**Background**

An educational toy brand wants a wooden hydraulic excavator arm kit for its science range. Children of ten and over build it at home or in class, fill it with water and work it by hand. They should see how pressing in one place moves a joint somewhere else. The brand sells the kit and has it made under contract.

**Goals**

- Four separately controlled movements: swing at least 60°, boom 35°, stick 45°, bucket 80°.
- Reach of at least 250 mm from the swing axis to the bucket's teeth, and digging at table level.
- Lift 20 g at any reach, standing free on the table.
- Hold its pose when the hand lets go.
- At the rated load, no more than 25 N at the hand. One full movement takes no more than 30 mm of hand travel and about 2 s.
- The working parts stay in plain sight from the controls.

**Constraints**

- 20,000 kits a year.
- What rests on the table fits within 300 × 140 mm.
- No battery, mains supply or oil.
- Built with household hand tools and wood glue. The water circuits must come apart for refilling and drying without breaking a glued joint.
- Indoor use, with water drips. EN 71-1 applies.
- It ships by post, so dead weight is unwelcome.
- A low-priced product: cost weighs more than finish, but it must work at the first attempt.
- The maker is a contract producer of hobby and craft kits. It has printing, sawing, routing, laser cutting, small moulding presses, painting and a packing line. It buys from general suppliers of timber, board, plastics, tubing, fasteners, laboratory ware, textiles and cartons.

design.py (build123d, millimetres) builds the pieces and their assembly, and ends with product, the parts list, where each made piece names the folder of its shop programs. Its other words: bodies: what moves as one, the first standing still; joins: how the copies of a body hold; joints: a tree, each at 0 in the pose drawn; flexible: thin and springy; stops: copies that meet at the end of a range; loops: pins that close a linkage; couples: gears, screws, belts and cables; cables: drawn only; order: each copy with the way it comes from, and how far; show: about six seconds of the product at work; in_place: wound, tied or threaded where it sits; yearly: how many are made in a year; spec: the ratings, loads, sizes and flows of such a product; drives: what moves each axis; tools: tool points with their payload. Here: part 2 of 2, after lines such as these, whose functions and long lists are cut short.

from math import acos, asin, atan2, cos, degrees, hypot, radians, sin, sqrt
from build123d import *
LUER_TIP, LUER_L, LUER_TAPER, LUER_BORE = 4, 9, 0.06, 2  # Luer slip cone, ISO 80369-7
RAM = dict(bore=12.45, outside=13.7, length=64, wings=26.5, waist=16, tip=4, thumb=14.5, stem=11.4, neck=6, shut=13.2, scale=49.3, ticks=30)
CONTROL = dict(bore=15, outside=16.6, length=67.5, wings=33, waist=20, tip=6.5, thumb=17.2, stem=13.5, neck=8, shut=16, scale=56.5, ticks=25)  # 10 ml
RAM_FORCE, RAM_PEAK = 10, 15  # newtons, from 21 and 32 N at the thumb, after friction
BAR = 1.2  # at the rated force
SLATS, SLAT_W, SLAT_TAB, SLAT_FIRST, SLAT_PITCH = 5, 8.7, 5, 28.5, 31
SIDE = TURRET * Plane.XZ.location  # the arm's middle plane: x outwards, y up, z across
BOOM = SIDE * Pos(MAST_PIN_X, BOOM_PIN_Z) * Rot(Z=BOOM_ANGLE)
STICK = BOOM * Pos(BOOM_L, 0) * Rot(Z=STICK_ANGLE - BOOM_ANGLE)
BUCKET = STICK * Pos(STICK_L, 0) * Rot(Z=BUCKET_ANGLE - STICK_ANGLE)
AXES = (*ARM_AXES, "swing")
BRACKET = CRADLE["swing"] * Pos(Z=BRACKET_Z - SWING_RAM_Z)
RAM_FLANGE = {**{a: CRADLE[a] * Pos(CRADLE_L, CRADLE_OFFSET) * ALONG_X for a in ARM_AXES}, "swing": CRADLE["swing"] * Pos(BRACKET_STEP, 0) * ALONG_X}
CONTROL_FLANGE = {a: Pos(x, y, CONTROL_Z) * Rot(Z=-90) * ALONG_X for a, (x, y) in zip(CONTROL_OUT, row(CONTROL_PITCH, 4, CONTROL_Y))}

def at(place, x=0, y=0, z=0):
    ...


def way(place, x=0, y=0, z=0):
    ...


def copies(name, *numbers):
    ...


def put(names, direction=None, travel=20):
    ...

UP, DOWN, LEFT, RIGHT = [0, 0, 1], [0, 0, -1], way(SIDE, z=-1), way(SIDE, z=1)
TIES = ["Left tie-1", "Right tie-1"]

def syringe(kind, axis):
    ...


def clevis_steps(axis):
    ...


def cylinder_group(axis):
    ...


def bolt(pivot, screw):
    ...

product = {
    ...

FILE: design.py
    "order": [
        put("Base-1"),
        put(copies("Foot", 1, 2), DOWN),
        put("Stop peg-1", UP),
        put("Thrust disc-1", UP),
        {"group": "turntable", "steps": [
            put("Turntable-1"),
            put("Short pivot screw-1", DOWN, 40),
            put("Washer-2", UP, 40),
            put("Nut-1", UP, 40),
            put("Mast foot-1", UP),
            put(copies("Mast screw", 1, 2), UP),
            put(copies("Mast nut", 1, 2), DOWN),
            put("Stop disc-1", DOWN),
        ]},
        put("@turntable", UP),
        put("Short pivot screw-3", DOWN),
        put("Washer-1", UP),
        put("Lock nut-8", UP),
        {"group": "mast", "steps": [put("Mast collar-1"), put(copies("Mast plate", 1, 2), way(SIDE, x=1))]},
        put("@mast", UP),
        put("Swivel pad-1", UP),
        put("Bracket plate-1", UP),
        put("Bracket screw-1", UP),
        put("Lock nut-10", DOWN),
        {"group": "swing cylinder", "steps": [put(syringe("Working", "swing")), put("Bracket upright-1", way(BRACKET, x=-1), 80), *clevis_steps("swing")]},
        put("@swing cylinder", UP, 40),
        put("Lock nut-9", UP, 30),
        put("Bracket plate-2", UP),
        {"put": TIES, "in_place": "tied"},
        {"group": "controls", "steps": [put("Barrel plate-1"), *[put(syringe("Control", a), [0, -1, 0], 60) for a in AXES]]},
        put("@controls", UP, 40),
        put(copies("Box wall", 1, 2, 3), [0, -1, 0], 35),
        put("Box lid-1", UP),
        cylinder_group("boom"),
        put("@boom cylinder", way(SIDE, x=1), 40),
        put(copies("Short spacer", 1, 2), way(SIDE, x=-1)),
        *bolt("mast", "Pivot screw-1"),
        put(copies("Boom strip", 1, 2), UP, 30),
        cylinder_group("stick"),
        put("@stick cylinder", UP, 30),
        *bolt("boom", "Pivot screw-2"),
        put(copies("Spacer", 1, 2), way(BOOM, x=1), 50),
        *bolt("lift", "Lift screw-1"),
        cylinder_group("bucket"),
        put("@bucket cylinder", way(SIDE, x=1), 30),
        put("Stick strip-1", LEFT),
        put("Stick strip-2", RIGHT),
        *bolt("stick", "Pivot screw-3"),
        put(copies("Long spacer", 1, 2), UP),
        *bolt("tail", "Pivot screw-4"),
        {"group": "bucket", "steps": [
            put("Bucket head plate-2"),
            {"put": copies("Bucket lug", 1, 2), "path": [way(BUCKET, x=3), way(BUCKET, y=25)]},
            put("Bucket head plate-1", way(BUCKET, y=-1)),
            put("Bucket side-1", LEFT),
            *[put(name, RIGHT, 35) for name in (*copies("Bucket slat", *range(1, SLATS + 1)), "Bucket floor-1")],
            put("Bucket side-2", RIGHT),
        ]},
        put("@bucket", way(STICK, x=1), 30),
        put(copies("Spacer", 3, 4), way(SIDE, x=-1)),
        *bolt("bucket", "Pivot screw-5"),
        *bolt("lug", "Short pivot screw-2"),
    ],
    "show": [
        {"move": {"boom": 4, "stick": 40, "bucket": 25}, "seconds": 1.3},
        {"move": {"boom": -9.3, "stick": 30}, "seconds": 0.9},
        {"move": {"boom": 1.5, "stick": 3, "bucket": -30}, "seconds": 1.2},
        {"move": {"boom": 18, "swing": -60, "bucket": -42}, "seconds": 1.6},
        {"move": {"stick": 35, "bucket": 26}, "seconds": 1.1},
        {"move": {"swing": 0, "boom": 0, "stick": 0, "bucket": 0}, "seconds": 1.6},
    ],
    "spec": {
        "grams": 224,
        "loads": [{"in": syringe(kind, a)[0], "bar": round(BAR * RAM_PEAK / RAM_FORCE, 1)} for kind in ("Working", "Control") for a in AXES],
        "flows": [{"of": "water", "bar": BAR, "in": at(CONTROL_FLANGE[a], z=-CONTROL["length"]), "out": at(RAM_FLANGE[a], z=-RAM["length"]), "bore": LUER_BORE} for a in AXES],
    },
}
